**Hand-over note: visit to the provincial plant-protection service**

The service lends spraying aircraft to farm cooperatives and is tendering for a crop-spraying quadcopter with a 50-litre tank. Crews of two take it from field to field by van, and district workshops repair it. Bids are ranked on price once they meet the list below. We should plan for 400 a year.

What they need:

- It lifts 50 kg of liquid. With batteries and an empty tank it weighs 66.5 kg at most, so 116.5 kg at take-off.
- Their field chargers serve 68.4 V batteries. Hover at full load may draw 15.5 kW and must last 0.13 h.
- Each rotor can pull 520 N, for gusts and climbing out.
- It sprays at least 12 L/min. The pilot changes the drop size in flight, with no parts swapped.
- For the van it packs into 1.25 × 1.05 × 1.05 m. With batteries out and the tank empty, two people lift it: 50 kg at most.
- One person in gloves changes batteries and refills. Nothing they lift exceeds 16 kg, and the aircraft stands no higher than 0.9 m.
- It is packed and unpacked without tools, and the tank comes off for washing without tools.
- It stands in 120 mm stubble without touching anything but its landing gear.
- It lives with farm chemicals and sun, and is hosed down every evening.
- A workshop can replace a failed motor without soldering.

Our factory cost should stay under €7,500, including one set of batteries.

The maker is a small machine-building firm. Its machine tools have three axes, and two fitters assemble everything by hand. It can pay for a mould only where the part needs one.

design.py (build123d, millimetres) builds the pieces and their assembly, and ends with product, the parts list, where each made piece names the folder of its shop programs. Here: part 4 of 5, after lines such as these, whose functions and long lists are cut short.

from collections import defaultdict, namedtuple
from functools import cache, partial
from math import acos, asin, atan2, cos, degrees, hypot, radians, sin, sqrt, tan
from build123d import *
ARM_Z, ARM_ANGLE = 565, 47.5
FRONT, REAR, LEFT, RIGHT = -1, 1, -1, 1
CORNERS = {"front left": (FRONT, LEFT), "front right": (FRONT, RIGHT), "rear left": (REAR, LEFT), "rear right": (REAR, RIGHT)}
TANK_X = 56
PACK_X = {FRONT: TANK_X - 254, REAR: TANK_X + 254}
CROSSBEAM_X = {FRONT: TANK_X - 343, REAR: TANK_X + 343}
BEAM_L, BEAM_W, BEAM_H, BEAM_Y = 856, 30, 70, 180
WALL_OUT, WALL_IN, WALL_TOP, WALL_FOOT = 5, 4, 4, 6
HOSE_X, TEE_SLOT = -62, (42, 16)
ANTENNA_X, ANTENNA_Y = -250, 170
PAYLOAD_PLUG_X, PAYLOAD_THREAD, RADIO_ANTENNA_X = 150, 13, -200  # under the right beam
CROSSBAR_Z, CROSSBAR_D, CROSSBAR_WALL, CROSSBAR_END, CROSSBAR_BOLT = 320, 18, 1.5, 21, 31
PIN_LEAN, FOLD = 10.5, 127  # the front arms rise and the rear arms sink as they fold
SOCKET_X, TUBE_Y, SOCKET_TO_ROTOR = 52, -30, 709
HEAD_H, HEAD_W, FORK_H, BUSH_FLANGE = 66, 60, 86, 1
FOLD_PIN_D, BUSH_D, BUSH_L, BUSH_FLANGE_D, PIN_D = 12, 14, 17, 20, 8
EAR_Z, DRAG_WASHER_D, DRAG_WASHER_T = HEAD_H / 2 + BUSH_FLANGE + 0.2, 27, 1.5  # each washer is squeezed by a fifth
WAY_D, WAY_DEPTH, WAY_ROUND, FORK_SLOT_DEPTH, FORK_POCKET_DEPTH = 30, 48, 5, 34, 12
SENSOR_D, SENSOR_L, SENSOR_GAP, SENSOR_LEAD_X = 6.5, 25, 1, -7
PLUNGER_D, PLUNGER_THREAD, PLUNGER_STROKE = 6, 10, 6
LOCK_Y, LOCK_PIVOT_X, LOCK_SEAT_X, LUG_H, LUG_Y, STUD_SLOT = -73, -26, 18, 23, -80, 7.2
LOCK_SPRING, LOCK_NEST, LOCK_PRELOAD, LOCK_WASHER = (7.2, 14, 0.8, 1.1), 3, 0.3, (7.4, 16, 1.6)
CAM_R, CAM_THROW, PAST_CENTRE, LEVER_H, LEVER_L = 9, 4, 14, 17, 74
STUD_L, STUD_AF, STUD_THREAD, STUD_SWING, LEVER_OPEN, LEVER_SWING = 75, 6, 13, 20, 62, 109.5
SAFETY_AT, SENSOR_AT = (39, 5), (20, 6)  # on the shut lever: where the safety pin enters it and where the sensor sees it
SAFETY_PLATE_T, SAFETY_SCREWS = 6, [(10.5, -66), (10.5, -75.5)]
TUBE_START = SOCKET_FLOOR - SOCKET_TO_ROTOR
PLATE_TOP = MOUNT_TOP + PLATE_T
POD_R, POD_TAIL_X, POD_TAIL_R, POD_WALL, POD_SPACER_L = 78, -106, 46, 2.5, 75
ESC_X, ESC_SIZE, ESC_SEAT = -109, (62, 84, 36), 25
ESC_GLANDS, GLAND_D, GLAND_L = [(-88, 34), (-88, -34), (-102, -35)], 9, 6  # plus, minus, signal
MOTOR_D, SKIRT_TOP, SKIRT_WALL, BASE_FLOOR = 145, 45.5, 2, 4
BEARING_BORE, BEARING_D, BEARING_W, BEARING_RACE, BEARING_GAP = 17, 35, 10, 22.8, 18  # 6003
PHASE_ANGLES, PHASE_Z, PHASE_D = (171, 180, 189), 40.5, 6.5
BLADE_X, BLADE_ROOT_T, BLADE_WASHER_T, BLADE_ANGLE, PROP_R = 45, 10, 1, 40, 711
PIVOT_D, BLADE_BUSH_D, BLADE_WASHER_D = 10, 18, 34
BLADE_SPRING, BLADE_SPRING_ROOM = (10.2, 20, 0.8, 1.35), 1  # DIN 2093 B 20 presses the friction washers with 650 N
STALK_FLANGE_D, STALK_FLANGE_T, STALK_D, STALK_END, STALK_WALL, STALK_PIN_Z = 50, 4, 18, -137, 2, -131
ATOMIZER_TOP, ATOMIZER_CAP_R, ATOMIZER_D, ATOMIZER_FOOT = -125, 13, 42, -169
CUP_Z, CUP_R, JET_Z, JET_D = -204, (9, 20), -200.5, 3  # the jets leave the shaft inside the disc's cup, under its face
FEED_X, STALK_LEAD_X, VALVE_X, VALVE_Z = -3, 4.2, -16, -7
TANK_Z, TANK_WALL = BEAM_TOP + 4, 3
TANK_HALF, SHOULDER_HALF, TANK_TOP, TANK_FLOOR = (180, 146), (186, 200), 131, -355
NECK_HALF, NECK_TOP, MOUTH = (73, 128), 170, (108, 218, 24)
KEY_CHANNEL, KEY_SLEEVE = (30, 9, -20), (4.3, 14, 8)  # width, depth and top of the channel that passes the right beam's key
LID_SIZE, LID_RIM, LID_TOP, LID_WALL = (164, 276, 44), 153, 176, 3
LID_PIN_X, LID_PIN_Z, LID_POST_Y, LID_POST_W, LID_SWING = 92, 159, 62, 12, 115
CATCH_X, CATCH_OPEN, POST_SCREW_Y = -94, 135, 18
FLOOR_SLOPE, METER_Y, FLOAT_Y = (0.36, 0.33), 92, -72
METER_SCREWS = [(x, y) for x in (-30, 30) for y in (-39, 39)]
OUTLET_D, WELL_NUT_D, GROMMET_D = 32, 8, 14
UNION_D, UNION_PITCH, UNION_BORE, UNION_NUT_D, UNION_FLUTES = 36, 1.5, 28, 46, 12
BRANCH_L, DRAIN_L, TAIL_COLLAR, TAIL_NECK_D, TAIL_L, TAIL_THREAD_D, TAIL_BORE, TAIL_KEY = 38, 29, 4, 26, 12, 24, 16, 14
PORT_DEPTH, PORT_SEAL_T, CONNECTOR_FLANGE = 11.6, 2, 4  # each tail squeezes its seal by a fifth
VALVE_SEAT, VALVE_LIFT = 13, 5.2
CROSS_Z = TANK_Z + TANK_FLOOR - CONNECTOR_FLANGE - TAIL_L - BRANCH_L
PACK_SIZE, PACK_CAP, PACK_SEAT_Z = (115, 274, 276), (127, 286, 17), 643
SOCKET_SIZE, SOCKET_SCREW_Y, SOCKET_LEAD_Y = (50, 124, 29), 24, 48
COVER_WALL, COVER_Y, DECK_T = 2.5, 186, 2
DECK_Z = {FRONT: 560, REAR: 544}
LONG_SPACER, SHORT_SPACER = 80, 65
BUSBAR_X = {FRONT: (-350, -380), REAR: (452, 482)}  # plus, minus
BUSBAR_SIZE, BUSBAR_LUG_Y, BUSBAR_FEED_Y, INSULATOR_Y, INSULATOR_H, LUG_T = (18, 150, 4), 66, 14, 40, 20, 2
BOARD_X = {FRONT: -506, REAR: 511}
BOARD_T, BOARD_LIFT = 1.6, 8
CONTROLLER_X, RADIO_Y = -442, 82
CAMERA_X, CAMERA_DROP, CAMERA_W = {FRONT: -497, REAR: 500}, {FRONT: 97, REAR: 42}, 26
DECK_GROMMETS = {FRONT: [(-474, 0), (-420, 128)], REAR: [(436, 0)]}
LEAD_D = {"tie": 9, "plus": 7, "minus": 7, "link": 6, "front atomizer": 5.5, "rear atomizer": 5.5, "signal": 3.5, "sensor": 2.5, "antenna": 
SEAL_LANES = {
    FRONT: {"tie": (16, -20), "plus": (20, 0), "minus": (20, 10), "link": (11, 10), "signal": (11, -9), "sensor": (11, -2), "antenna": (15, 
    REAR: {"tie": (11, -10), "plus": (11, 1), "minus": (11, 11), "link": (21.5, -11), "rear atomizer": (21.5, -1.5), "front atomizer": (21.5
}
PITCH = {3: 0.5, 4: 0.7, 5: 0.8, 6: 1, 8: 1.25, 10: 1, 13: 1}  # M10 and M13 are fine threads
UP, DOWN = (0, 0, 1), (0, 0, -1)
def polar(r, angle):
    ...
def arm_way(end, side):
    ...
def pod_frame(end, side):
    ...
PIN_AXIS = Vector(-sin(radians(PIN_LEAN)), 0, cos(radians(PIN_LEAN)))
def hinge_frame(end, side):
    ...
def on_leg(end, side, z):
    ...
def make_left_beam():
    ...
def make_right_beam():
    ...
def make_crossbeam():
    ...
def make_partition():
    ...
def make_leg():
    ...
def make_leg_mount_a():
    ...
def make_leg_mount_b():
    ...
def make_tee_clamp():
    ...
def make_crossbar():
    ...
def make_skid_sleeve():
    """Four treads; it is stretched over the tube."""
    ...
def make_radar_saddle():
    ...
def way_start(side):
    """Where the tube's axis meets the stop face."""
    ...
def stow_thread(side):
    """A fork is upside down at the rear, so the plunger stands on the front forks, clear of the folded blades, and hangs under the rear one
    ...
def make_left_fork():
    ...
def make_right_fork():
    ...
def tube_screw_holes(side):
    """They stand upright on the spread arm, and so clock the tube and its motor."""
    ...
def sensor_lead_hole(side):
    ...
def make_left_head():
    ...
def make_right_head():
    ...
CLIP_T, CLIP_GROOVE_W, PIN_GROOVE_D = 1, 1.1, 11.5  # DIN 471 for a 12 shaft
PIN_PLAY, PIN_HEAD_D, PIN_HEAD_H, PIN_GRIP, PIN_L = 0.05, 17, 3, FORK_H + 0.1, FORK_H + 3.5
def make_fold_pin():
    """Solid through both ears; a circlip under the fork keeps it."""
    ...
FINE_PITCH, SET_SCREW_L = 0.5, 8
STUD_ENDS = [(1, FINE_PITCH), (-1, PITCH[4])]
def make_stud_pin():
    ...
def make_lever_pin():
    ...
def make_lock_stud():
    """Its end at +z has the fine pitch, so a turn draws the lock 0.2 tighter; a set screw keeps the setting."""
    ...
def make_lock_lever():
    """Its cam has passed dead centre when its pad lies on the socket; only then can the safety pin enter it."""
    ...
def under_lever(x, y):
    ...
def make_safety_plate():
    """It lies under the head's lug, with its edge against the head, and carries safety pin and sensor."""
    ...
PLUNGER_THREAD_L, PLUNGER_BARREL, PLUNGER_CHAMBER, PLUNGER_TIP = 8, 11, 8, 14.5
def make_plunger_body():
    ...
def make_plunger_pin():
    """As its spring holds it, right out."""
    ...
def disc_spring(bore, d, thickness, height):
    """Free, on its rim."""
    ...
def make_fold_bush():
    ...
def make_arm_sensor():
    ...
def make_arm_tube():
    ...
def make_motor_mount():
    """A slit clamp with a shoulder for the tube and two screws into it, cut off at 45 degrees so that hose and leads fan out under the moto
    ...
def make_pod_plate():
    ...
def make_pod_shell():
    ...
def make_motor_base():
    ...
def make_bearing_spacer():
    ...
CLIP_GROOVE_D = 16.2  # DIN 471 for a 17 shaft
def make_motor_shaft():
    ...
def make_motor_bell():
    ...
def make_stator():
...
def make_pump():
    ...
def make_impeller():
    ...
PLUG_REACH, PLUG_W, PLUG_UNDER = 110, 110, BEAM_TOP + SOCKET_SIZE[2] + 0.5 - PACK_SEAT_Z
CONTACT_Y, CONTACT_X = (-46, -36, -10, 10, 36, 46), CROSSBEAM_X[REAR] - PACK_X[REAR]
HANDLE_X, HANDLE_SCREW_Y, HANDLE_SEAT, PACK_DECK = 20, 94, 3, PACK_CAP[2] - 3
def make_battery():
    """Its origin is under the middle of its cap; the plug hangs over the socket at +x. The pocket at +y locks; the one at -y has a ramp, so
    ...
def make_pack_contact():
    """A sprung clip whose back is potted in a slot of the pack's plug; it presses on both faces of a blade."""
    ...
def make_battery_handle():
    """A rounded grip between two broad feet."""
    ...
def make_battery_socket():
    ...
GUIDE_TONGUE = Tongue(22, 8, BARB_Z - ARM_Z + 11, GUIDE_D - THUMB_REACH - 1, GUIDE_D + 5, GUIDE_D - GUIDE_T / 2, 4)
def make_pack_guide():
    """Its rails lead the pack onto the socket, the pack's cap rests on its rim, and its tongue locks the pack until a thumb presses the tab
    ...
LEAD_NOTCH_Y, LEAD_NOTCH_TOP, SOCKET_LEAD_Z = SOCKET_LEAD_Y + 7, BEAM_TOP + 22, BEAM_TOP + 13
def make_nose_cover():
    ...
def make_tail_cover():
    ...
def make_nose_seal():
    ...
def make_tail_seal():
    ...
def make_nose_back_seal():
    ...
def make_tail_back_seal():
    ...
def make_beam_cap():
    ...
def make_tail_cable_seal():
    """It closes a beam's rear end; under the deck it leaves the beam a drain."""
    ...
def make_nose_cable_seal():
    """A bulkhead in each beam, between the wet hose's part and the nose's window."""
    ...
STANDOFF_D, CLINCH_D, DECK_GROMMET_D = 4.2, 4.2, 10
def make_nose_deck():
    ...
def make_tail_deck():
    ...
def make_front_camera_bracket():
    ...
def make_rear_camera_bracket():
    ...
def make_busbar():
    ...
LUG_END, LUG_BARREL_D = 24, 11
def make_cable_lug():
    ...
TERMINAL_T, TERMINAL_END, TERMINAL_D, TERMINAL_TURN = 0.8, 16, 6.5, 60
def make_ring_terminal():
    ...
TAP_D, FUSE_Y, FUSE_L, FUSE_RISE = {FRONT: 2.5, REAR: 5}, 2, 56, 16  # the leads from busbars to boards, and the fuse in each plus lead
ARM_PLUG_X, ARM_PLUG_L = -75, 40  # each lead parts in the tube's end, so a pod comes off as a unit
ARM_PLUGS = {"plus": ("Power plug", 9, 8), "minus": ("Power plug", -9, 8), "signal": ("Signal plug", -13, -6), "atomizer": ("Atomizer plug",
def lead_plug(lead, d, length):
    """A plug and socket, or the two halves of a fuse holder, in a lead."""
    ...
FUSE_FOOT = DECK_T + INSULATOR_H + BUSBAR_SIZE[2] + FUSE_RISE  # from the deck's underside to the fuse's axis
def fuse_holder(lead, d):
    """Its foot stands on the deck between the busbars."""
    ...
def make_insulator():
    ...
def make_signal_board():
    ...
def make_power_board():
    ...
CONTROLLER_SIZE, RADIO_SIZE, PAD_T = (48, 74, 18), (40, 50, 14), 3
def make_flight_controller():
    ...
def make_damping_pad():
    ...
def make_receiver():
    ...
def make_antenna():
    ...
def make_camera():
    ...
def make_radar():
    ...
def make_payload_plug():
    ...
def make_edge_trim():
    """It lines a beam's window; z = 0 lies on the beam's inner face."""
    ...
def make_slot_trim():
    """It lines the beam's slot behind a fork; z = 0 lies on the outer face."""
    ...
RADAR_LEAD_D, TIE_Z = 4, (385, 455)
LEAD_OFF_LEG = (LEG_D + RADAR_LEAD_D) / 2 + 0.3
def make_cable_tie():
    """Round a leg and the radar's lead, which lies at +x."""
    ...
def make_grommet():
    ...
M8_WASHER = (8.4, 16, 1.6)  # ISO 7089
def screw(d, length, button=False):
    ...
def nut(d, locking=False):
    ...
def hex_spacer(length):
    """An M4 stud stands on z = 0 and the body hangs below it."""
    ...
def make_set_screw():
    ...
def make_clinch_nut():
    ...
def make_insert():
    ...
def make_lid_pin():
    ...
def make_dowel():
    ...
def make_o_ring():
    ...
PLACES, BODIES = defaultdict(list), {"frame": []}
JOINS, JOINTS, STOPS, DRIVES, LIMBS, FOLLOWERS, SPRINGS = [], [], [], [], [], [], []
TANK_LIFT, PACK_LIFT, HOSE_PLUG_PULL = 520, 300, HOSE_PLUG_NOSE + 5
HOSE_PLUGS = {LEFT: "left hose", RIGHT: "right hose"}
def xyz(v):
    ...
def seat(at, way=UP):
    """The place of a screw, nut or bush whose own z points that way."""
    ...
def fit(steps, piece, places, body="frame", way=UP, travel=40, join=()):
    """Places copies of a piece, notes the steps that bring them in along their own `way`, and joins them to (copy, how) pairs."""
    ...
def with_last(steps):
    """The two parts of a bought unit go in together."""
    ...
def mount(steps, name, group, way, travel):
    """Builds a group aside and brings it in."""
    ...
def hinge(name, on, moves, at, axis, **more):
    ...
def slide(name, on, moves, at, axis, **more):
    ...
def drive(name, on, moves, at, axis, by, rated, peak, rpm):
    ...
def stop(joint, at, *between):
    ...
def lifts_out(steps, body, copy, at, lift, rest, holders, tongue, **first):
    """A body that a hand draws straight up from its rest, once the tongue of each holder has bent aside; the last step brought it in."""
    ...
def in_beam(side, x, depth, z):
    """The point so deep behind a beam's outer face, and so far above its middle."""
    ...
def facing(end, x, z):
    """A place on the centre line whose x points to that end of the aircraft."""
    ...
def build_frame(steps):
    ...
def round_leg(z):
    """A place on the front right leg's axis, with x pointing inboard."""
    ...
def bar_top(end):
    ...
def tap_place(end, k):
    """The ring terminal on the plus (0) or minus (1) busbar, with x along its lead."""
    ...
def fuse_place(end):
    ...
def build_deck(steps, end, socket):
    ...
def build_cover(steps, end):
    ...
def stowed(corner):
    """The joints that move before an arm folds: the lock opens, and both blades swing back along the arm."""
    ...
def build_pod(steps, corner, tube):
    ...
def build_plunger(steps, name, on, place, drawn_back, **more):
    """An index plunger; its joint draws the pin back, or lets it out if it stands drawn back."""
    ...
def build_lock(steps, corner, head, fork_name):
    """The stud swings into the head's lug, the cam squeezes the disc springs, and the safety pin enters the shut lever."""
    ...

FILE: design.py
def build_arm(steps, corner, fork_name):
    end, side = CORNERS[corner]
    arm, fold, plane, low = f"{corner} arm", f"{corner} fold", hinge_frame(end, side), -end * side
    frame, group = plane.location, []
    head = fit(group, "Left head" if side == LEFT else "Right head", [frame], arm)
    for way in (1, -1):
        cheek = frame * seat((0, 0, way * HEAD_H / 2), (0, 0, way))
        bush = fit(group, "Fold bush", [cheek], arm, travel=25, join=[(head, "press")])
        fit(group, "Drag washer", [cheek], arm, travel=10, join=[(bush, "press")])
    plate = fit(group, "Safety plate", [frame * Pos(0, 0, low * (LUG_H + SAFETY_PLATE_T) / 2 - SAFETY_PLATE_T / 2)], arm, (0, -1, 0), 30)
    fit(group, "Safety screw", [frame * seat((x, y, low * (LUG_H / 2 + SAFETY_PLATE_T)), (0, 0, low)) for x, y in SAFETY_SCREWS], arm, travel=30)
    fit(group, "Arm sensor", [frame * seat((*under_lever(*SENSOR_AT), low * (LEVER_H / 2 + SENSOR_GAP)), (0, 0, -low))], arm, DOWN, 30, [(plate, "glue")])
    tube = fit(group, "Arm tube", [pod_frame(end, side).location * Pos(TUBE_START, 0, 0)], arm, (1, 0, 0), 90, [(head, "glue")])
    fit(group, "Tube screw", [frame * seat(b.at, -b.along) for b in tube_screw_holes(side)], arm, travel=15)
    build_pod(group, corner, tube)
    mount(steps, arm, group, plane.x_dir, 60)
    pin = fit(steps, "Fold pin", [top := seat(plane.origin + PIN_AXIS * FORK_H / 2, PIN_AXIS)], travel=100)
    fit(steps, "Pin circlip", [top * Pos(0, 0, -PIN_GRIP - CLIP_T)], way=DOWN, travel=10, join=[(pin, "snap")])
    washer = build_lock(steps, corner, head, fork_name)
    first = {**stowed(rear := corner.replace("front", "rear")), f"{rear} fold": FOLD} if end == FRONT else {}
    after = {**first, **stowed(corner)}
    hinge(fold, "frame", arm, plane.origin, plane.z_dir, range=[0, FOLD], after=after, holds_by=[washer, head])
    stop(fold, 0, head, fork_name)
    stop(fold, FOLD, head, fork_name)
    build_plunger(steps, f"{corner} stow pin", "frame", frame * seat(*stow_thread(side)[:2]), True, after={**after, fold: FOLD})


TANK_AT = Pos(TANK_X, 0, TANK_Z)
METER_AT = TANK_AT * under_tank(METER_Y).offset(WELL_NUT_FLANGE).location
CROSS_AT = Pos(TANK_X, 0, CROSS_Z)


def branch(way, out=0):
    """The place at the mouth of a branch of the cross, or so far beyond it, with y toward the right side."""
    return CROSS_AT * Plane(Vector(way) * ((DRAIN_L if way == DOWN else BRANCH_L) + out), x_dir=Vector(0, 1, 0).cross(Vector(way)), z_dir=way).location


on_tank = partial(fit, body="tank")


def build_union(steps, way):
    """The nut goes over its tail before the tail is screwed home on its seal."""
    on_tank(steps, "Port seal", [branch(way, TAIL_L + PORT_DEPTH - PORT_SEAL_T)], way=DOWN, travel=20)
    group = []
    on_tank(group, "Union tail", [branch(way)])
    on_tank(group, "Union ring", [branch(way, (RING_GROOVE[1] + RING_GROOVE[2]) / 2)], way=DOWN, travel=10)
    on_tank(group, "Union nut", [branch(way)])
    mount(steps, f"union {way}", group, -Vector(way), 25)


def build_tank(steps, pads, latches):
    group, holes = [], [TANK_AT * seat(b.at, -Vector(b.along)) for b in TANK_HOLES]
    tank = on_tank(group, "Tank", [TANK_AT])
    on_tank(group, "Well nut", holes[:-2], travel=20, join=[(tank, "press")])
    on_tank(group, "Breather", [holes[-2]], travel=20, join=[(tank, "press")])
    on_tank(group, "Float switch", [holes[-1]], travel=70, join=[(tank, "press")])
    on_tank(group, "Flow meter", [METER_AT])
    on_tank(group, "Meter screw", [METER_AT * Pos(x, y, METER_EAR_T) for x, y in METER_SCREWS])
    outlet = TANK_AT * Pos(0, 0, TANK_FLOOR)
    connector = on_tank(group, "Tank connector", [outlet], way=DOWN, travel=45)
    valve = fit(group, "Outlet valve", [outlet], "outlet valve", DOWN, 45)
    with_last(group)
    on_tank(group, "Back nut", [TANK_AT * Pos(0, 0, TANK_FLOOR + TANK_WALL)], travel=560)
    build_union(group, UP)
    module = []
    cross = on_tank(module, "Pump cross", [CROSS_AT])
    for way, name in (((-1, 0, 0), "front"), ((1, 0, 0), "rear")):
        pump, at = [], branch(way, TAIL_L)
        parts = [on_tank(pump, "Pump", [at]), fit(pump, "Impeller", [at], f"{name} impeller")]
        with_last(pump)
        build_union(pump, way)
        mount(module, f"{name} pump", pump, way, 30)
        drive(f"{name} pump", "tank", f"{name} impeller", at.position, way, parts, 0.05, 0.1, 6000)
    mount(group, "pump module", module, DOWN, 30)
    mesh = fit(group, "Filter", [CROSS_AT * Pos(0, 0, -DRAIN_L)], "drain cap", DOWN, 110)
    seal = fit(group, "Drain gasket", [branch(DOWN, CAP_SPAN[1] - DRAIN_GASKET_T)], "drain cap", travel=10, join=[(mesh, "press")])
    fit(group, "Drain cap", [branch(DOWN)], "drain cap", travel=20)
    JOINTS.append({"name": "drain", "type": "screw", "on": "tank", "moves": "drain cap", "at": xyz(branch(DOWN).position), "axis": DOWN, "pitch": UNION_PITCH, "range": [0, 2160], "comes_out": True, "holds_by": [seal, cross]})
    stop("drain", 0, seal, cross)
    slide("outlet valve", "tank", "outlet valve", outlet.position, DOWN, range=[0, VALVE_LIFT])
    FOLLOWERS.append({"joint": "outlet valve", "between": [valve, mesh], "toward": 1})
    stop("outlet valve", 0, valve, connector)
    stop("outlet valve", VALVE_LIFT, valve, connector)
    on_tank(group, "Strainer", [TANK_AT * Pos(0, 0, NECK_TOP)], travel=70, join=[(tank, "rests")])
    posts = on_tank(group, "Hinge post", [TANK_AT * Pos(x, y, POST_Z) for x, y in POST_SPOTS[:2]])
    on_tank(group, "Catch post", [TANK_AT * Pos(CATCH_X, 0, POST_Z)])
    on_tank(group, "Post screw", [TANK_AT * Pos(x, y, POST_Z + POST_FOOT_T) for x, y in TOP_NUTS], travel=60)
    flap = []
    lid = fit(flap, "Tank lid", [TANK_AT], "lid")
    gasket = fit(flap, "Lid gasket", [TANK_AT * Pos(0, 0, LID_TOP - LID_WALL - GASKET_T)], "lid", DOWN, join=[(lid, "glue")])
    mount(group, "lid", flap, UP, 40)
    for (x, y), post, side in zip(POST_SPOTS, posts, (LEFT, RIGHT)):
        on_tank(group, "Lid pin", [TANK_AT * seat((x, y - side * LID_PIN_L / 2, LID_PIN_Z), (0, side, 0))], travel=25, join=[(post, "press")])
    catch = fit(group, "Lid catch", [at := TANK_AT * Pos(CATCH_X, 0, LID_TOP)], "catch")
    spring = on_tank(group, "Catch spring", [at * Pos(0, 0, CATCH_T)], travel=10)
    on_tank(group, "Catch washer", [at * Pos(0, 0, CATCH_T + CATCH_SPRING_T)], travel=10)
    on_tank(group, "Catch screw", [at * Pos(0, 0, CATCH_T + CATCH_SPRING_T + CATCH_WASHER_T)], travel=25)
    mount(steps, "tank", group, UP, TANK_LIFT)
    lifts_out(steps, "tank", tank, TANK_AT.position, TANK_LIFT, pads[0], latches, LATCH_TONGUE, **dict.fromkeys(HOSE_PLUGS.values(), HOSE_PLUG_PULL))
    hinge("catch", "tank", "catch", at.position, UP, holds_by=[spring, catch])
    hinge("lid", "tank", "lid", (TANK_AT * Pos(LID_PIN_X, 0, LID_PIN_Z)).position, (0, 1, 0), range=[0, LID_SWING], after={"catch": CATCH_OPEN}, holds_by=[catch, lid])
    stop("lid", 0, gasket, tank)
    stop("lid", LID_SWING, lid, posts[0])


def build_aircraft():
    steps = []
    forks, guides, pads, latches, sockets = build_frame(steps)
    for end in (FRONT, REAR):
        build_deck(steps, end, sockets[end])
    for corner in CORNERS:
        build_arm(steps, corner, forks[corner])
    for end in (FRONT, REAR):
        build_cover(steps, end)
    build_tank(steps, pads, latches)
    for end, x in PACK_X.items():
        at, body = facing(end, x, PACK_SEAT_Z), "front pack" if end == FRONT else "rear pack"
        pack = fit(group := [], "Battery", [at], body)
        fit(group, "Pack contact", [at * Pos(CONTACT_X, y, PLUG_UNDER) for y in CONTACT_Y], body, DOWN, 20, [(pack, "glue")])
        fit(group, "Battery handle", [at * Pos(HANDLE_X, 0, PACK_DECK)], body)
        fit(group, "Handle screw", [at * Pos(HANDLE_X, y, PACK_DECK + HANDLE_SEAT) for y in (-HANDLE_SCREW_Y, HANDLE_SCREW_Y)], body)
        mount(steps, body, group, UP, PACK_LIFT)
        lifts_out(steps, body, pack, at.position, PACK_LIFT, guides[end][0], guides[end], GUIDE_TONGUE)
    return steps


def copies(piece, shape):
    return [place * shape for place in PLACES[piece]]


# ---------------------------------------------------------------- leads and hoses

def route(d, finish, *corners, on="frame"):
    """A cable through corners, each a point on that body or (body, point), bent at three diameters."""
    corners = [c if isinstance(c[0], str) else (on, c) for c in (tuple(c) for c in corners)]
    bodies, points = [c[0] for c in corners], [Vector(c[1]) for c in corners]
    runs = [b - a for a, b in zip(points, points[1:])]
    through = [(bodies[0], points[0], runs[0])]
    for k, (before, after) in enumerate(zip(runs, runs[1:]), 1):
        room = min(before.length * (0.9 if k == 1 else 0.48), after.length * (0.9 if k == len(runs) - 1 else 0.48))
        reach = min(max(3.2 * d * tan(radians(before.get_angle(after)) / 2), 3), room)
        through += [(bodies[k], points[k] - before.normalized() * reach, before), (bodies[k], points[k] + after.normalized() * reach, after)]
    through.append((bodies[-1], points[-1], runs[-1]))
    return {"d": d, "finish": finish, "through": [[body, [round(c, 1) for c in at], [round(c, 3) for c in way.normalized()]] for body, at, way in through]}


RED, BLACK, HOSE = "red rubber", "black rubber", "dark grey plastic"
LUG_AXIS = LUG_BARREL_D / 2 + 0.1
COIL_START, COIL_PITCH, COIL_TURNS, COIL_R = -680, 106, 5, 12
MAIN_HOSE_D, ARM_HOSE_D, HOSE_PLUG_DROP = 10, 8, HOSE_BLOCK_SIZE[1] / 2 + COUPLING_L + HOSE_PLUG_L
BRAID_D, BRAID_L = 21, 100  # the abrasion sleeve round a bundle, which slides out of the tube with it
# Each lead's lane in an arm's bundle: across and up
BUNDLE = {"plus": (4, 4.5), "minus": (-4, 4.5), "hose": (-3, -3.5), "atomizer": (4.5, -2.5), "signal": (2, -8), "sensor": (8.8, 0)}
# Sockets on the boards, by their middles
BOARD_PLUGS = {
    FRONT: {("controller", LEFT): (13, -57), ("controller", RIGHT): (13, 57), ("sensor", LEFT): (13, -41), ("sensor", RIGHT): (13, 41), "flight": (13, 15), "link": (13, -15), "camera": (-14, -54), "radar": (-14, -84), "supply": (-14, 54)},
    REAR: {**{("atomizer", end, side): (-10, side * y) for end, y in ((REAR, 71), (FRONT, 52)) for side in (LEFT, RIGHT)}, "supply": (-10, -22), "tank": (-10, 26),
           ("controller", LEFT): (12, -75), ("controller", RIGHT): (12, 75), ("sensor", LEFT): (12, -62), ("sensor", RIGHT): (12, 62), "link": (12, -42.5), "camera": (12, 47)},
}


def plugged(end, socket, height=46):
    """The last two corners of a cable that comes down into a board's socket."""
    x, y = BOARD_PLUGS[end][socket]
    return [(BOARD_X[end] + x, y, DECK_Z[end] + BOARD_LIFT + BOARD_T + z) for z in (height, 0)]


def in_lane(end, side, lead, x):
    """The point at x that lies in line with a lead's hole in the beam's seal."""
    return in_beam(side, x, *SEAL_LANES[end][lead])


def out_of_beam(end, side, lead):
    """The corners by which a thin cable leaves a beam through its seal, for the board at that end."""
    depth, z = SEAL_LANES[end][lead]
    if end == FRONT:
        x, rise = -399, 13 + z / 2
        return [in_lane(end, side, lead, -330), in_beam(side, x, depth, rise), (x, side * 118, ARM_Z + rise), (-425, side * 92, 612), (-462, side * 72, 618)]
    return [in_lane(end, side, lead, 470 - depth / 3), (480 - depth / 3, side * 118, 594 + z / 2)]


def through_hinge(corner, lead):
    """The corners from the lead's lane in the beam, through fork and head, into the sleeve."""
    end, side = CORNERS[corner]
    pod, (y, z) = pod_frame(end, side), BUNDLE[lead]
    mouth = hinge_frame(end, side).from_local_coords(way_start(side)) + pod.y_dir * (y * (-end * side if lead == "sensor" else 1)) + Vector(0, 0, z)
    knee = mouth - pod.x_dir * 30
    return [in_beam(side, knee.X, *ARM_LANES[end][lead]), knee, mouth - pod.x_dir * 6, (f"{corner} arm", mouth + pod.x_dir * 26)]


def in_pod(corner, *points):
    return [(f"{corner} arm", pod_frame(*CORNERS[corner]).from_local_coords(p)) for p in points]


def along_arm(corner, lead):
    """The corners from the beam to the tube's end, in a bundle whose loose coil pays out 75 as the arm folds."""
    y, z = BUNDLE[lead]
    sway = [(0, 0), *[polar(COIL_R, 90 * k) for k in range(4 * COIL_TURNS)], (0, 0)]
    coil = [(COIL_START + k * COIL_PITCH / 4, y + dy, z + dz) for k, (dy, dz) in enumerate(sway)]
    plug = [(ARM_PLUG_X - 14, *ARM_PLUGS[lead][1:])] if lead in ARM_PLUGS else []
    return [*through_hinge(corner, lead), *in_pod(corner, *coil, *plug)]


def plugged_lead(d, finish, corner, lead, inboard, outboard):
    """The two lengths of a lead, from the corners before the arm to its plug, and on through the corners in the pod."""
    plug = in_pod(corner, (ARM_PLUG_X + ARM_PLUG_L / 2, *ARM_PLUGS[lead][1:]))
    return [route(d, finish, *inboard, *along_arm(corner, lead), *plug), route(d, finish, *plug, *in_pod(corner, *outboard))]


def sensor_lead(corner):
    """Under the head, in at its side, and round a loop in the tube into the bundle."""
    end, side = CORNERS[corner]
    low, (x, y), hole = -end * side, under_lever(*SENSOR_AT), sensor_lead_hole(side).at
    tail, gap = low * (LEVER_H / 2 + SENSOR_GAP + SENSOR_L), (WAY_D + BRAID_D) / 4
    outside = [(x, y, tail), (x, y, tail + low * 10), (hole.X, -HEAD_W - 8, tail + low * 10), (hole.X, -HEAD_W - 8, hole.Z), (hole.X - 1.5, TUBE_Y - gap + 0.7, hole.Z)]
    loop = [(COIL_START - 50, low * gap, 0), (COIL_START + 6, low * gap, 0), (COIL_START + 42, low * 14, 9), (COIL_START + 42, low * 14, -9), (COIL_START + 6, low * BUNDLE["sensor"][0], 0)]
    on_head = [(f"{corner} arm", hinge_frame(end, side).from_local_coords(p)) for p in outside]
    return route(LEAD_D["sensor"], BLACK, *on_head, *in_pod(corner, *loop), *through_hinge(corner, "sensor")[::-1], *to_seal(end, side, "sensor"), *out_of_beam(end, side, "sensor"), *plugged(end, ("sensor", side)))


# Where each lead leaves the beam for its arm: behind the outer face, and above the middle
ARM_LANES = {FRONT: {**SEAL_LANES[FRONT], "hose": (16, -4), "atomizer": (22, 8)}, REAR: {"plus": (19, 1), "minus": (19, 9), "signal": (12, -8), "sensor": (10, 0), "hose": (16, -4), "atomizer": (21.5, -1.5)}}


def to_seal(end, side, lead):
    """The corners between a rear arm's slot and the beam's end; at the front the seal lies next to the slot."""
    return [in_beam(side, 345, *ARM_LANES[REAR][lead]), in_lane(REAR, side, lead, 400)] * (end == REAR)


def arm_cables(corner):
    end, side = CORNERS[corner]
    z, atomizer = bar_top(end) + LUG_AXIS, corner.split()[0] + " atomizer"
    pod = partial(in_pod, corner)
    mouth, way = hinge_frame(end, side).from_local_coords(way_start(side)), arm_way(end, side)
    cables = [sensor_lead(corner), route(BRAID_D, BLACK, mouth - way * 10, (f"{corner} arm", mouth + way * (BRAID_L - 10)))]
    for lead, x, colour, (lead_x, lead_y) in zip(("plus", "minus"), BUSBAR_X[end], (RED, BLACK), ESC_GLANDS):
        _, y, high = ARM_PLUGS[lead]
        lug, out = [(x, side * (BUSBAR_LUG_Y + LUG_END + k), z) for k in (0, 16)], y / abs(y)
        entry = [in_beam(side, x, SEAL_LANES[end][lead][0], 18), in_lane(end, side, lead, -308)] if end == FRONT else [in_lane(end, side, lead, x + 3)]
        loop = [(24, y, high), (24, out * 52, -4), (-30, out * 48, -2), (lead_x, lead_y, 0), (lead_x, lead_y, PLATE_TOP - GLAND_L)]
        cables += plugged_lead(LEAD_D[lead], colour, corner, lead, [*lug, *entry, *to_seal(end, side, lead)[::-1]], loop)
    loop = [(14, *ARM_PLUGS["signal"][1:]), (14, -46, -20), (-40, -42, -16), (*ESC_GLANDS[2], -12), (*ESC_GLANDS[2], PLATE_TOP - GLAND_L)]
    board = [*to_seal(end, side, "signal"), *out_of_beam(end, side, "signal"), *plugged(end, ("controller", side))]
    cables += plugged_lead(LEAD_D["signal"], BLACK, corner, "signal", board[::-1], loop)
    tee = [in_beam(side, HOSE_X + end * (TEE_HALF + k), TEE_Z, 0) for k in (0, 30)]
    cables.append(route(ARM_HOSE_D, HOSE, *tee, *along_arm(corner, "hose"), *pod((ARM_PLUG_X - 14, 0, VALVE_Z), (VALVE_X, 0, VALVE_Z))))
    cables.append(route(ARM_HOSE_D, HOSE, *pod((FEED_X, 0, VALVE_STEM_END), (FEED_X, 0, STALK_END + 10))))
    feed = [*out_of_beam(REAR, side, atomizer), *plugged(REAR, ("atomizer", end, side))][::-1]
    cables += plugged_lead(LEAD_D[atomizer], BLACK, corner, "atomizer", feed, [(6, *ARM_PLUGS["atomizer"][1:]), (STALK_LEAD_X, 0, -37), (STALK_LEAD_X, 0, STALK_END)])
    for angle in PHASE_ANGLES:
        x, y = polar(MOTOR_D / 2 + 1, angle)
        cables.append(route(PHASE_D, BLACK, *pod((ESC_X + ESC_SIZE[0] / 2, y, PHASE_Z), (x, y, PHASE_Z), (*polar(56, angle), PHASE_Z))))
    return cables


def supply_leads(end):
    """From the busbars to the board; the plus lead passes its fuse first."""
    cables, (high, low) = [], plugged(end, "supply", 58)
    for k, (colour, tie) in enumerate(((RED, LEFT), (BLACK, RIGHT))):
        start = [(tap_place(end, k) * Pos(TERMINAL_END + out, 0, TERMINAL_D / 2 + 0.1)).position for out in (0, 5)]
        fuse = [(fuse_place(end) * Pos(0, 0, z)).position for z in (-6, FUSE_L + 17)]
        over = [(BOARD_X[end] - 12, FUSE_L - FUSE_Y + 17, high[2])] * (end == REAR)
        way = [*fuse, *over] if colour == RED else []
        cables.append(route(TAP_D[end], colour, *start, *way, *[(x, y + tie * TAP_D[end] / 2, z) for x, y, z in (high, low)]))
    return cables


def body_cables():
    cables, lug_y = [], BUSBAR_LUG_Y + LUG_END
    for k, (colour, tie) in enumerate(((RED, LEFT), (BLACK, RIGHT))):
        front, rear = (bar_top(end) - BUSBAR_SIZE[2] - LUG_AXIS for end in (FRONT, REAR))
        (x0, x1), (depth, _) = (BUSBAR_X[end][k] for end in (FRONT, REAR)), SEAL_LANES[FRONT]["tie"]
        beam = [in_beam(tie, x0 - 6, depth, front - ARM_Z), in_lane(FRONT, tie, "tie", -304), in_lane(FRONT, tie, "tie", 345), in_lane(REAR, tie, "tie", 400), in_lane(REAR, tie, "tie", max(x1, 462))]
        cables.append(route(LEAD_D["tie"], colour, (x0, tie * lug_y, front), *beam, (x1, tie * lug_y, rear)))
        for end in (FRONT, REAR):
            x, z, face = BUSBAR_X[end][k], bar_top(end) + LUG_AXIS, CROSSBEAM_X[end] + end * SOCKET_SIZE[0] / 2
            cables.append(route(LEAD_D["tie"], colour, *[(face + end * out, -tie * SOCKET_LEAD_Y, SOCKET_LEAD_Z) for out in (0, 22 + 20 * k)], (x, -tie * 28, z), (x, tie * (BUSBAR_FEED_Y - LUG_END), z)))
    for end in (FRONT, REAR):
        cables += supply_leads(end)
    link = [in_lane(FRONT, LEFT, "link", -280), in_beam(LEFT, -240, 17, 20), in_beam(LEFT, 200, 17, 16), in_beam(LEFT, 330, 17, 17), in_lane(REAR, LEFT, "link", 400)]
    cables.append(route(LEAD_D["link"], BLACK, *[*out_of_beam(FRONT, LEFT, "link"), *plugged(FRONT, "link")][::-1], *link, *out_of_beam(REAR, LEFT, "link"), *plugged(REAR, "link")))
    top, (length, width, _) = DECK_Z[FRONT] + DECK_T + PAD_T, CONTROLLER_SIZE
    cables.append(route(5, BLACK, (CONTROLLER_X - 14, width / 2 - 3, top + 8), (CONTROLLER_X - 14, width / 2 + 15, top + 8), (CONTROLLER_X - 24, width / 2 + 15, top + 50), *plugged(FRONT, "flight")))
    for side in (LEFT, RIGHT):
        cables.append(route(3, BLACK, (CONTROLLER_X, side * (width / 2 - 3), top + 8), (CONTROLLER_X, side * (RADIO_Y - RADIO_SIZE[1] / 2), top + 8)))
        stud = [in_beam(side, ANTENNA_X, BEAM_Y - ANTENNA_Y, z) for z in (BEAM_H / 2 - WALL_TOP, SEAL_LANES[FRONT]["antenna"][1])]
        y = -RADIO_Y + side * 10
        cables.append(route(LEAD_D["antenna"], BLACK, *stud, *[in_lane(FRONT, side, "antenna", x) for x in (-275, -398)], (-398, y, top + 22), (-398, y, top + 7), (CONTROLLER_X + RADIO_SIZE[0] / 2, y, top + 7)))
    stud = [in_beam(RIGHT, RADIO_ANTENNA_X, BEAM_W / 2, WALL_FOOT - BEAM_H / 2), in_beam(RIGHT, RADIO_ANTENNA_X, 18, 16), in_beam(RIGHT, -255, 14, 18)]
    cables.append(route(5, BLACK, *stud, *[in_lane(FRONT, RIGHT, "link", x) for x in (-280, -399)], (-399, RADIO_Y, top + 7), (CONTROLLER_X + RADIO_SIZE[0] / 2, RADIO_Y, top + 7)))
    for end in (FRONT, REAR):
        (x, y), z, socket = DECK_GROMMETS[end][0], DECK_Z[end] - CAMERA_DROP[end], plugged(end, "camera")
        cables.append(route(2.5, BLACK, (CAMERA_X[end] - end * 15, 0, z), (x, y, z), (x, y, socket[0][2] + 8), *socket))
    bar, (x, y) = on_leg(FRONT, RIGHT, CROSSBAR_Z), DECK_GROMMETS[FRONT][1]
    beside = lambda z: (round_leg(z) * Pos(LEAD_OFF_LEG, 0, 0)).position
    cables.append(route(RADAR_LEAD_D, BLACK, (bar.X, 36, CROSSBAR_Z - 24), (bar.X, 70, CROSSBAR_Z - 24), (bar.X - 12, 100, CROSSBAR_Z), (bar.X - 12, 150, CROSSBAR_Z + 4), beside(TIE_Z[0] - 15), beside(TIE_Z[1] + 12), (x, y, 520), (x, y, 624), (-470, 0, 632), *plugged(FRONT, "radar", 36)))
    return cables


def tank_cables():
    """They stay with the tank: its two hoses and its plug are pulled before it is lifted out."""
    lead = partial(route, on="tank")
    on_meter = lambda x, y, z=METER_PORT_Z: (METER_AT * Pos(-x, y, z)).position
    outlet = lambda end, out=0: (branch((end, 0, 0), TAIL_L) * Pos(0, PUMP_OUTLET + out, VOLUTE_Z)).position
    on_float = lambda out: (TANK_AT * under_tank(FLOAT_Y).offset(out).location).position
    rise = lambda side: [(HOSE_X, side * (TANK_HALF[1] + 8), 262), (HOSE_X, side * (TANK_HALF[1] + 8), 394), *[in_beam(side, HOSE_X, -HOSE_PORT_Z, -HOSE_PLUG_DROP - k) for k in (36, 0)]]
    inner, outer, ahead = -METER_PORT_Y, METER_PORT_Y, HOSE_X - TANK_X
    cables = [
        lead(MAIN_HOSE_D, HOSE, outlet(REAR), outlet(REAR, 34), on_meter(140, inner, 80), on_meter(140, inner), on_meter(METER_PORT_X, inner)),
        lead(MAIN_HOSE_D, HOSE, outlet(FRONT), outlet(FRONT, 68), on_meter(130, outer, 80), on_meter(130, outer), on_meter(METER_PORT_X, outer)),
        lead(MAIN_HOSE_D, HOSE, on_meter(-METER_PORT_X, outer), on_meter(ahead, outer), (HOSE_X, TANK_HALF[1] + 28, 262), *rise(RIGHT)[1:]),
        lead(MAIN_HOSE_D, HOSE, on_meter(-METER_PORT_X, inner), on_meter(ahead, inner), *rise(LEFT)),
        lead(3, BLACK, on_float(-6), on_float(26), (TANK_X + 32, -40, 238), (TANK_X + 32, 36, 238), on_meter(14, -48), on_meter(14, -33)),
        lead(6, BLACK, on_meter(0, 33), on_meter(0, 72), (TANK_X, TANK_HALF[1] + 8, 320), (TANK_X, TANK_HALF[1] + 8, 400), in_beam(RIGHT, PAYLOAD_PLUG_X, BEAM_W / 2, -120), in_beam(RIGHT, PAYLOAD_PLUG_X, BEAM_W / 2, -BEAM_H / 2 - 36)),
        route(LEAD_D["link"], BLACK, in_beam(RIGHT, PAYLOAD_PLUG_X, BEAM_W / 2, WALL_FOOT - BEAM_H / 2), in_lane(REAR, RIGHT, "link", PAYLOAD_PLUG_X), *out_of_beam(REAR, RIGHT, "link"), *plugged(REAR, "tank")),
    ]
    for end in (FRONT, REAR):
        back = branch((end, 0, 0), TAIL_L + PUMP_L).position
        cables.append(lead(4, BLACK, back, back + Vector(end * 16, 0, 0), back + Vector(end * 16, 62, 20), on_meter(end * 20, -16, 46), on_meter(end * 20, -16, 30)))
    return cables


def made(piece, material, finish, **more):
    return {piece: {"folder": piece.lower().replace(" ", "_"), "material": material, "finish": finish, **more}}


def bought(piece, name, finish=None, grams=None, **more):
    return {piece: {"bought": name, **({"finish": finish} if finish else {}), **({"grams": grams} if grams else {}), **more}}


def thread(d, start, end, male=False, pitch=None):
    point = lambda p: xyz(p if isinstance(p, tuple) else (0, 0, p))
    return {"male": male, "d": d, "pitch": pitch or PITCH[d], "from": point(start), "to": point(end)}


if __name__ == "__main__":
    order = build_aircraft()
    assembly = Compound(children=[
        *copies("Left beam", make_left_beam()),  # Left beam
        *copies("Right beam", make_right_beam()),  # Right beam
        *copies("Crossbeam", make_crossbeam()),  # Crossbeam
        *copies("Partition", make_partition()),  # Partition
        *copies("Leg", make_leg()),  # Leg
        *copies("Leg mount A", make_leg_mount_a()),  # Leg mount A
        *copies("Leg mount B", make_leg_mount_b()),  # Leg mount B
        *copies("Tee clamp", make_tee_clamp()),  # Tee clamp
        *copies("Crossbar", make_crossbar()),  # Crossbar
        *copies("Skid sleeve", make_skid_sleeve()),  # Skid sleeve
        *copies("Radar saddle", make_radar_saddle()),  # Radar saddle
        *copies("Left fork", make_left_fork()),  # Left fork
        *copies("Right fork", make_right_fork()),  # Right fork
        *copies("Left head", make_left_head()),  # Left head
        *copies("Right head", make_right_head()),  # Right head
        *copies("Fold pin", make_fold_pin()),  # Fold pin
        *copies("Stud pin", make_stud_pin()),  # Stud pin
        *copies("Lever pin", make_lever_pin()),  # Lever pin
        *copies("Lock stud", make_lock_stud()),  # Lock stud
        *copies("Lock lever", make_lock_lever()),  # Lock lever
        *copies("Safety plate", make_safety_plate()),  # Safety plate
        *copies("Motor mount", make_motor_mount()),  # Motor mount
        *copies("Pod plate", make_pod_plate()),  # Pod plate
        *copies("Pod shell", make_pod_shell()),  # Pod shell
        *copies("Motor base", make_motor_base()),  # Motor base
        *copies("Bearing spacer", make_bearing_spacer()),  # Bearing spacer
        *copies("Motor shaft", make_motor_shaft()),  # Motor shaft
        *copies("Motor bell", make_motor_bell()),  # Motor bell
        *copies("Blade hub", make_blade_hub()),  # Blade hub
        *copies("Hub plate", make_hub_plate()),  # Hub plate
        *copies("Stalk", make_stalk()),  # Stalk
        *copies("Disc guard", make_disc_guard()),  # Disc guard
        *copies("Spray disc", make_spray_disc()),  # Spray disc
        *copies("Tank", make_tank()),  # Tank
        *copies("Tank pad", make_tank_pad()),  # Tank pad
        *copies("Tank latch", make_tank_latch()),  # Tank latch
        *copies("Tank lid", make_tank_lid()),  # Tank lid
        *copies("Lid gasket", make_lid_gasket()),  # Lid gasket
        *copies("Hinge post", make_hinge_post()),  # Hinge post
        *copies("Catch post", make_catch_post()),  # Catch post
        *copies("Lid catch", make_lid_catch()),  # Lid catch
        *copies("Hose block", make_hose_block()),  # Hose block
        *copies("Pump cross", make_pump_cross()),  # Pump cross
        *copies("Union tail", make_union_tail()),  # Union tail
        *copies("Union nut", make_union_nut()),  # Union nut
        *copies("Drain cap", make_drain_cap()),  # Drain cap
        *copies("Pack guide", make_pack_guide()),  # Pack guide
        *copies("Nose cover", make_nose_cover()),  # Nose cover
        *copies("Tail cover", make_tail_cover()),  # Tail cover
        *copies("Nose deck", make_nose_deck()),  # Nose deck
        *copies("Tail deck", make_tail_deck()),  # Tail deck
        *copies("Nose back seal", make_nose_back_seal()),  # Nose back seal
        *copies("Tail back seal", make_tail_back_seal()),  # Tail back seal
        *copies("Beam cap", make_beam_cap()),  # Beam cap
        *copies("Nose cable seal", make_nose_cable_seal()),  # Nose cable seal
        *copies("Tail cable seal", make_tail_cable_seal()),  # Tail cable seal
        *copies("Front camera bracket", make_front_camera_bracket()),  # Front camera bracket
        *copies("Rear camera bracket", make_rear_camera_bracket()),  # Rear camera bracket
        *copies("Busbar", make_busbar()),  # Busbar
        *copies("Signal board", make_signal_board()),  # Signal board
        *copies("Power board", make_power_board()),  # Power board
        *copies("Arm tube", make_arm_tube()),  # Arm tube
        *copies("Fold bush", make_fold_bush()),  # Fold bush
        *copies("Arm sensor", make_arm_sensor()),  # Arm sensor
        *copies("Plunger body", make_plunger_body()),  # Plunger body
        *copies("Plunger pin", make_plunger_pin()),  # Plunger pin
        *copies("Lock spring", disc_spring(*LOCK_SPRING)),  # Lock spring
        *copies("Lock washer", ring(*LOCK_WASHER)),  # Lock washer
        *copies("Pin circlip", circlip(PIN_GROOVE_D)),  # Pin circlip
        *copies("Fork dowel", make_dowel()),  # Fork dowel
        *copies("Stator", make_stator()),  # Stator
        *copies("Magnet ring", make_magnet_ring()),  # Magnet ring
        *copies("Bearing outer ring", ring(BEARING_RACE, BEARING_D, BEARING_W)),  # Bearing outer ring
        *copies("Bearing inner ring", ring(BEARING_BORE, BEARING_RACE, BEARING_W)),  # Bearing inner ring
        *copies("Circlip", circlip(CLIP_GROOVE_D)),  # Circlip
        *copies("Speed controller", make_speed_controller()),  # Speed controller

        *copies("Clockwise blade", make_clockwise_blade()),  # Clockwise blade
        *copies("Anticlockwise blade", make_anticlockwise_blade()),  # Anticlockwise blade
        *copies("Blade washer", ring(BLADE_SPRING[0], BLADE_WASHER_D, BLADE_WASHER_T)),  # Blade washer
        *copies("Blade shim", ring(BLADE_SPRING[0], BLADE_WASHER_D, BLADE_WASHER_T)),  # Blade shim
        *copies("Blade spring", disc_spring(*BLADE_SPRING)),  # Blade spring
        *copies("Blade bush", ring(PIVOT_D, BLADE_BUSH_D, BLADE_ROOT_T)),  # Blade bush
        *copies("Atomizer motor", make_atomizer_motor()),  # Atomizer motor
        *copies("Atomizer rotor", make_atomizer_rotor()),  # Atomizer rotor
        *copies("Stalk seal", make_stalk_seal()),  # Stalk seal
        *copies("Drip valve", make_drip_valve()),  # Drip valve
        *copies("Strainer", make_strainer()),  # Strainer
        *copies("Well nut", make_well_nut()),  # Well nut
        *copies("Breather", make_breather()),  # Breather
        *copies("Float switch", make_float_switch()),  # Float switch
        *copies("Flow meter", make_flow_meter()),  # Flow meter
        *copies("Hose coupling", make_hose_coupling()),  # Hose coupling
        *copies("Hose plug", make_hose_plug()),  # Hose plug
        *copies("Hose tee", make_hose_tee()),  # Hose tee
        *copies("Tank connector", make_tank_connector()),  # Tank connector
        *copies("Outlet valve", make_outlet_valve()),  # Outlet valve
        *copies("Back nut", make_back_nut()),  # Back nut
        *copies("Union ring", make_o_ring()),  # Union ring
        *copies("Filter", make_filter()),  # Filter
        *copies("Pump", make_pump()),  # Pump
        *copies("Impeller", make_impeller()),  # Impeller
        *copies("Battery", make_battery()),  # Battery
        *copies("Pack contact", make_pack_contact()),  # Pack contact
        *copies("Battery handle", make_battery_handle()),  # Battery handle
        *copies("Battery socket", make_battery_socket()),  # Battery socket
        *copies("Cable lug", make_cable_lug()),  # Cable lug
        *copies("Insulator", make_insulator()),  # Insulator
        *copies("Flight controller", make_flight_controller()),  # Flight controller
        *copies("Radio receiver", make_receiver()),  # Radio receiver
        *copies("Satellite receiver", make_receiver()),  # Satellite receiver
        *copies("Damping pad", make_damping_pad()),  # Damping pad
        *copies("Antenna", make_antenna()),  # Antenna
        *copies("Radio antenna", make_antenna()),  # Radio antenna
        *copies("Camera", make_camera()),  # Camera
        *copies("Radar", make_radar()),  # Radar
        *copies("Payload plug", make_payload_plug()),  # Payload plug
        *copies("Power plug", lead_plug(LEAD_D["plus"], 13, ARM_PLUG_L)),  # Power plug
        *copies("Signal plug", lead_plug(LEAD_D["signal"], 11, ARM_PLUG_L)),  # Signal plug
        *copies("Atomizer plug", lead_plug(LEAD_D["front atomizer"], 11, ARM_PLUG_L)),  # Atomizer plug
        *copies("Nose fuse", fuse_holder(TAP_D[FRONT], 11)),  # Nose fuse
        *copies("Tail fuse", fuse_holder(TAP_D[REAR], 16)),  # Tail fuse
        *copies("Grommet", make_grommet()),  # Grommet
        *copies("Pod spacer", hex_spacer(POD_SPACER_L)),  # Pod spacer
        *copies("Long spacer", hex_spacer(LONG_SPACER)),  # Long spacer
        *copies("Short spacer", hex_spacer(SHORT_SPACER)),  # Short spacer
        *copies("Board standoff", ring(3, STANDOFF_D, BOARD_LIFT)),  # Board standoff
        *copies("Clinch nut", make_clinch_nut()),  # Clinch nut
        *copies("Cover insert", make_insert()),  # Cover insert
        *copies("Lid pin", make_lid_pin()),  # Lid pin
        *copies("Catch washer", ring(4.3, 9, CATCH_WASHER_T)),  # Catch washer
        *copies("Catch spring", ring(6.4, 10, CATCH_SPRING_T)),  # Catch spring
        *copies("Drag washer", ring(BUSH_FLANGE_D - 0.5, DRAG_WASHER_D, DRAG_WASHER_T)),  # Drag washer
        *copies("Set screw", make_set_screw()),  # Set screw
        *copies("Blade bolt", make_blade_bolt()),  # Blade bolt
        *copies("Port seal", ring(TAIL_BORE, TAIL_THREAD_D - 0.5, PORT_SEAL_T)),  # Port seal
        *copies("Drain gasket", ring(24, UNION_D - 1, DRAIN_GASKET_T)),  # Drain gasket
        *copies("Ring terminal", make_ring_terminal()),  # Ring terminal
        *copies("Edge trim", make_edge_trim()),  # Edge trim
        *copies("Slot trim", make_slot_trim()),  # Slot trim
        *copies("Nose seal", make_nose_seal()),  # Nose seal
        *copies("Tail seal", make_tail_seal()),  # Tail seal
        *copies("Key sleeve", ring(*KEY_SLEEVE)),  # Key sleeve
        *copies("Blade nut washer", ring(*M8_WASHER)),  # Blade nut washer
        *copies("Cable tie", make_cable_tie()),  # Cable tie
        *copies("Crossbeam screw", screw(5, 14)),  # Crossbeam screw
        *copies("Partition screw", screw(5, 14)),  # Partition screw
        *copies("Fork screw", screw(6, 16)),  # Fork screw
        *copies("Guide screw", screw(4, 8, button=True)),  # Guide screw
        *copies("Latch screw", screw(4, 30, button=True)),  # Latch screw
        *copies("Hose block screw", screw(4, 12, button=True)),  # Hose block screw
        *copies("Socket screw", screw(4, 16)),  # Socket screw
        *copies("Tee screw", screw(4, 16)),  # Tee screw
        *copies("Leg bolt", screw(5, 40, button=True)),  # Leg bolt
        *copies("Leg screw", screw(6, 16)),  # Leg screw
        *copies("Crossbar bolt", screw(4, 30)),  # Crossbar bolt
        *copies("Radar screw", screw(4, 30, button=True)),  # Radar screw
        *copies("Bracket screw", screw(3, 8, button=True)),  # Bracket screw
        *copies("Camera bolt", screw(4, 35)),  # Camera bolt
        *copies("Insulator screw", screw(4, 8, button=True)),  # Insulator screw
        *copies("Lug bolt", screw(6, 16, button=True)),  # Lug bolt
        *copies("Busbar screw", screw(4, 10, button=True)),  # Busbar screw
        *copies("Board screw", screw(3, 6, button=True)),  # Board screw
        *copies("Nose deck screw", screw(4, 6, button=True)),  # Nose deck screw
        *copies("Tail deck screw", screw(4, 12, button=True)),  # Tail deck screw
        *copies("Cover screw", screw(4, 10, button=True)),  # Cover screw
        *copies("Tube screw", screw(5, 6, button=True)),  # Tube screw
        *copies("Safety screw", screw(4, 12)),  # Safety screw
        *copies("Key screw", screw(4, 12)),  # Key screw
        *copies("Clamp screw", screw(5, 16)),  # Clamp screw
        *copies("Motor screw", screw(5, 16)),  # Motor screw
        *copies("Controller screw", screw(4, 35)),  # Controller screw
        *copies("Stalk screw", screw(3, 12)),  # Stalk screw
        *copies("Atomizer screw", screw(3, 6)),  # Atomizer screw
        *copies("Guard screw", screw(3, 8, button=True)),  # Guard screw
        *copies("Shell screw", screw(4, 10, button=True)),  # Shell screw
        *copies("Hub screw", screw(5, 50, button=True)),  # Hub screw
        *copies("Meter screw", screw(4, 16)),  # Meter screw
        *copies("Post screw", screw(4, 16, button=True)),  # Post screw
        *copies("Catch screw", screw(4, 16, button=True)),  # Catch screw
        *copies("Handle screw", screw(4, 12, button=True)),  # Handle screw
        *copies("Crossbar nut", nut(4, locking=True)),  # Crossbar nut
        *copies("Camera nut", nut(4, locking=True)),  # Camera nut
        *copies("Lug nut", nut(6, locking=True)),  # Lug nut
        *copies("Stalk nut", nut(3, locking=True)),  # Stalk nut
        *copies("Disc nut", nut(6, locking=True)),  # Disc nut
        *copies("Blade nut", nut(8, locking=True)),  # Blade nut
    ])

    ANODISED, DARK, GREY, STEEL, NYLON = "#1d1d1f anodised aluminium", "#1c1c1e plastic", "#8e9092 plastic", "stainless steel", "PA6-GF30"
    SCREWS = "#2a2a2c stainless steel"
    ALLOY, PROFILE, SHEET, ACETAL, EPDM, FKM = "aluminium 6061-T6", "aluminium 6063-T6", "aluminium 5052-H32", "acetal (POM)", "rubber EPDM", "rubber FKM"
    HARD, SPRING, NICKEL = "alloy steel 42CrMo4", "stainless spring steel 301", "nickel"
    across_pin = lambda pitch: thread(4, (-PIN_D / 2, 0, 0), (PIN_D / 2, 0, 0), pitch=pitch)
    spacer_threads = lambda length: [thread(4, 0, 7, True), thread(4, -length, 10 - length)]
    fuse_thread = [thread(4, *[(0, DECK_T - FUSE_FOOT + depth, FUSE_L / 2) for depth in (0, 8)])]
    nut_thread = lambda span: [thread(UNION_D, span[0], span[1] - NUT_RELIEF_W, pitch=UNION_PITCH)]
    atomizer, pump, battery = "centrifugal atomizer motor with driver 68 V 500 W", "impeller pump with brushless motor 68 V 30 W 8 L/min", "lithium smart battery 18S 68.4 V 20 Ah, 130 A steady and 300 A peak, with protection board, thermistor and switch"
    plunger, coupling, connector = "mini index plunger with rest position, pin 6, stroke 6, M10 x 1", "latching quick coupling for 10 mm hose with a shut-off valve in each half, M10 x 1 with O-ring", "tank connector M32 with gasket and spring shut-off valve, M24 x 1.5 outlet"
    each = lambda word, value: {f"{corner} {word}": value for corner in CORNERS}
    spin_up = {f"{corner} {what}": turns * 360 for corner in CORNERS for what, turns in (("rotor", 5), ("atomizer", 12))}

    product = {
        "name": "50 L twin-battery spraying quadcopter",
        "yearly": 400,
        "pieces": {
            **made("Left beam", PROFILE, ANODISED),
            **made("Right beam", PROFILE, ANODISED),
            **made("Crossbeam", PROFILE, ANODISED),
            **made("Partition", ALLOY, ANODISED),
            **made("Leg", ALLOY, ANODISED),
            **made("Leg mount A", ALLOY, ANODISED),
            **made("Leg mount B", ALLOY, ANODISED),
            **made("Tee clamp", PROFILE, ANODISED),
            **made("Crossbar", ALLOY, ANODISED),
            **made("Skid sleeve", EPDM, "black rubber"),
            **made("Radar saddle", "PA12", DARK),
            **made("Left fork", ALLOY, ANODISED),
            **made("Right fork", ALLOY, ANODISED),
            **made("Left head", ALLOY, ANODISED),
            **made("Right head", ALLOY, ANODISED),
            **made("Fold pin", HARD, NICKEL),
            **made("Stud pin", HARD, NICKEL, threads=[across_pin(PITCH[4]), thread(4, LUG_H / 2, 2)]),
            **made("Lever pin", HARD, NICKEL, threads=[across_pin(FINE_PITCH)]),
            **made("Lock stud", HARD, NICKEL, threads=[thread(4, way * (STUD_L / 2 - STUD_THREAD), way * STUD_L / 2, True, pitch) for way, pitch in STUD_ENDS]),
            **made("Lock lever", "aluminium 7075-T6", ANODISED),
            **made("Safety plate", ALLOY, ANODISED),
            **made("Motor mount", PROFILE, ANODISED),
            **made("Pod plate", SHEET, ANODISED),
            **made("Pod shell", NYLON, DARK),
            **made("Motor base", ALLOY, ANODISED),
            **made("Bearing spacer", ALLOY, "aluminium"),
            **made("Motor shaft", HARD, NICKEL),
            **made("Motor bell", ALLOY, ANODISED),
            **made("Blade hub", ALLOY, ANODISED),
            **made("Hub plate", ALLOY, ANODISED),
            **made("Stalk", NYLON, DARK),
            **made("Disc guard", "PP", DARK),
            **made("Spray disc", ACETAL, DARK),
            **made("Tank", "HDPE", "#e4e4e2 plastic"),
            **made("Tank pad", EPDM, "black rubber"),
            **made("Tank latch", ACETAL, DARK),
            **made("Tank lid", "ASA", "#2b2b2d plastic"),
            **made("Lid gasket", "foam", "black rubber"),
            **made("Hinge post", ACETAL, DARK),
            **made("Catch post", ACETAL, DARK),
            **made("Lid catch", SHEET, ANODISED),
            **made("Hose block", ACETAL, DARK),
            **made("Pump cross", "PP", DARK, threads=[thread(UNION_D, *[tuple(Vector(way) * at) for at in branch_thread(way)], True, UNION_PITCH) for way in CROSS_WAYS]),
            **made("Union tail", ACETAL, DARK),
            **made("Union nut", ACETAL, DARK, threads=nut_thread(NUT_SPAN)),
            **made("Drain cap", ACETAL, DARK, threads=nut_thread(CAP_SPAN)),
            **made("Pack guide", NYLON, DARK),
            **made("Nose cover", "ASA", GREY),
            **made("Tail cover", "ASA", GREY),
            **made("Nose deck", SHEET, ANODISED),
            **made("Tail deck", SHEET, ANODISED),
            **made("Nose back seal", "foam", "black rubber"),
            **made("Tail back seal", "foam", "black rubber"),
            **made("Beam cap", "foam", "black rubber"),
            **made("Nose cable seal", "foam", "black rubber"),
            **made("Tail cable seal", "foam", "black rubber"),
            **made("Front camera bracket", SHEET, ANODISED),
            **made("Rear camera bracket", SHEET, ANODISED),
            **made("Busbar", "copper", "tin"),
            **made("Signal board", "FR4", "green plastic"),
            **made("Power board", "FR4", "green plastic"),
            **bought("Arm tube", "carbon fibre tube 50 x 46 x 700", "#2e2f31 plastic", 325, material="carbon fibre"),
            **bought("Fold bush", "flanged plain bush 12 x 14 x 17", "bronze", 7, material="phosphor bronze"),
            **bought("Arm sensor", "flush inductive proximity sensor 6.5 x 25, 12 V, 2 mm on any metal", STEEL, 6),
            **bought("Plunger body", plunger, SCREWS, 12, material="stainless steel 303", threads=[thread(PLUNGER_THREAD, 0, PLUNGER_THREAD_L, True)]),
            **bought("Plunger pin", plunger, DARK, 8, material="stainless steel 303"),
            **bought("Lock spring", "disc spring DIN 2093 A 14, 7.2 x 14 x 0.8", STEEL, 0.7, material=SPRING, flexible=True),
            **bought("Lock washer", "hardened stainless washer 7.4 x 16 x 1.6", STEEL, 2, material="stainless steel 420"),
            **bought("Pin circlip", "circlip DIN 471 12 x 1", STEEL, 0.5, material=SPRING, flexible=True),
            **bought("Fork dowel", "dowel pin ISO 2338 8 m6 x 12", STEEL, 5, material="stainless steel 303"),
            **bought("Stator", "frameless outrunner motor 134 x 25, 45 rpm/V, 68 V 10 kW peak", "copper", 1150),
            **bought("Magnet ring", "frameless outrunner motor 134 x 25, 45 rpm/V, 68 V 10 kW peak", "#242426 paint", 410),
            **bought("Bearing outer ring", "BEARING 6003"),
            **bought("Bearing inner ring", "BEARING 6003"),
            **bought("Circlip", "circlip DIN 471 17 x 1", STEEL, 1, material=SPRING, flexible=True),
            **bought("Speed controller", "sealed speed controller 18S 68 V 200 A with PWM and CAN inputs", ANODISED, 300),
            **bought("Clockwise blade", "folding propeller blade 56 x 20 in, clockwise", "#29292b plastic", 290, material=NYLON),
            **bought("Anticlockwise blade", "folding propeller blade 56 x 20 in, anticlockwise", "#29292b plastic", 290, material=NYLON),
            **bought("Blade washer", "propeller friction washer 10.2 x 34 x 1", DARK, 2, material="PTFE"),
            **bought("Blade shim", "stainless shim washer 10.2 x 34 x 1", STEEL, 6, material="stainless steel 304"),
            **bought("Blade spring", "disc spring DIN 2093 B 20, 10.2 x 20 x 0.8", STEEL, 1.5, material=SPRING, flexible=True),
            **bought("Blade bush", "plain bush 10 x 18 x 10", "bronze", 15, material="phosphor bronze"),
            **bought("Atomizer motor", atomizer, ANODISED, 100, threads=[*[thread(3, (0, y * ATOMIZER_CAP_R, STALK_PIN_Z), (0, y * STALK_D / 2, STALK_PIN_Z)) for y in (-1, 1)], *[thread(3, (x, y, ATOMIZER_FOOT), (x, y, ATOMIZER_FOOT + 7.5)) for x, y in GUARD_SCREWS]]),
            **bought("Atomizer rotor", atomizer, STEEL, 55, threads=[thread(6, CUP_Z, DISC_NUT_Z - 7.5, True)]),
            **bought("Stalk seal", "two-hole gland insert 16 mm", "black rubber", 2, material=FKM),
            **bought("Drip valve", "diaphragm anti-drip valve 0.3 bar, push-in elbow for 8 mm hose", DARK, 12, material="PP"),
            **bought("Strainer", "filler strainer basket 108 x 218", "white plastic", 70, material="PP"),
            **bought("Well nut", "closed-end well nut M4", "black rubber", 2, material=FKM, threads=[thread(4, -4, -13)]),
            **bought("Breather", "push-in tank breather valve", DARK, 10, material="TPE"),
            **bought("Float switch", "push-in float switch 12 V with rubber seal", DARK, 15, material="TPE"),
            **bought("Flow meter", "two-channel ultrasonic flow meter 12 V with cable hub", DARK, 170),
            **bought("Hose coupling", coupling, DARK, 13, threads=[thread(10, 0, -7, True)]),
            **bought("Hose plug", coupling, DARK, 8),
            **bought("Hose tee", "push-in tee 8 mm, M10 x 1 with O-ring", DARK, 12, threads=[thread(10, 0, -7, True)]),
            **bought("Tank connector", connector, DARK, 18, material="PP", threads=[thread(TAIL_THREAD_D, -CONNECTOR_FLANGE, PORT_DEPTH - CONNECTOR_FLANGE, pitch=UNION_PITCH), thread(OUTLET_D, 1, 13, True, UNION_PITCH)]),
            **bought("Outlet valve", connector, DARK, 3, material="PP"),
            **bought("Back nut", "back nut M32 x 1.5", DARK, 6, material="PP", threads=[thread(OUTLET_D, 0, 7, pitch=UNION_PITCH)]),
            **bought("Union ring", "ORING 24x2", material=FKM),
            **bought("Filter", "mesh filter insert 27 x 58 with valve pin, 50 mesh", STEEL, 8, material="stainless steel 304"),
            **bought("Pump", pump, DARK, 270, threads=[thread(TAIL_THREAD_D, 0, PORT_DEPTH, pitch=UNION_PITCH)]),
            **bought("Impeller", pump, "white plastic", 70),
            **bought("Battery", battery, "#85878a paint", 9600, threads=[thread(4, (HANDLE_X, y, PACK_DECK), (HANDLE_X, y, PACK_DECK - 10)) for y in (-HANDLE_SCREW_Y, HANDLE_SCREW_Y)]),
            **bought("Pack contact", "silver-plated contact clip for a 20 x 3 blade, 100 A", "silver", 3, material="phosphor bronze", flexible=True),
            **bought("Battery handle", "bridge handle, 188 between holes", DARK, 50),
            **bought("Battery socket", "battery socket 18S 300 A with finger-safe blades", DARK, 190),
            **bought("Cable lug", "copper cable lug M6", "tin", 9, material="copper"),
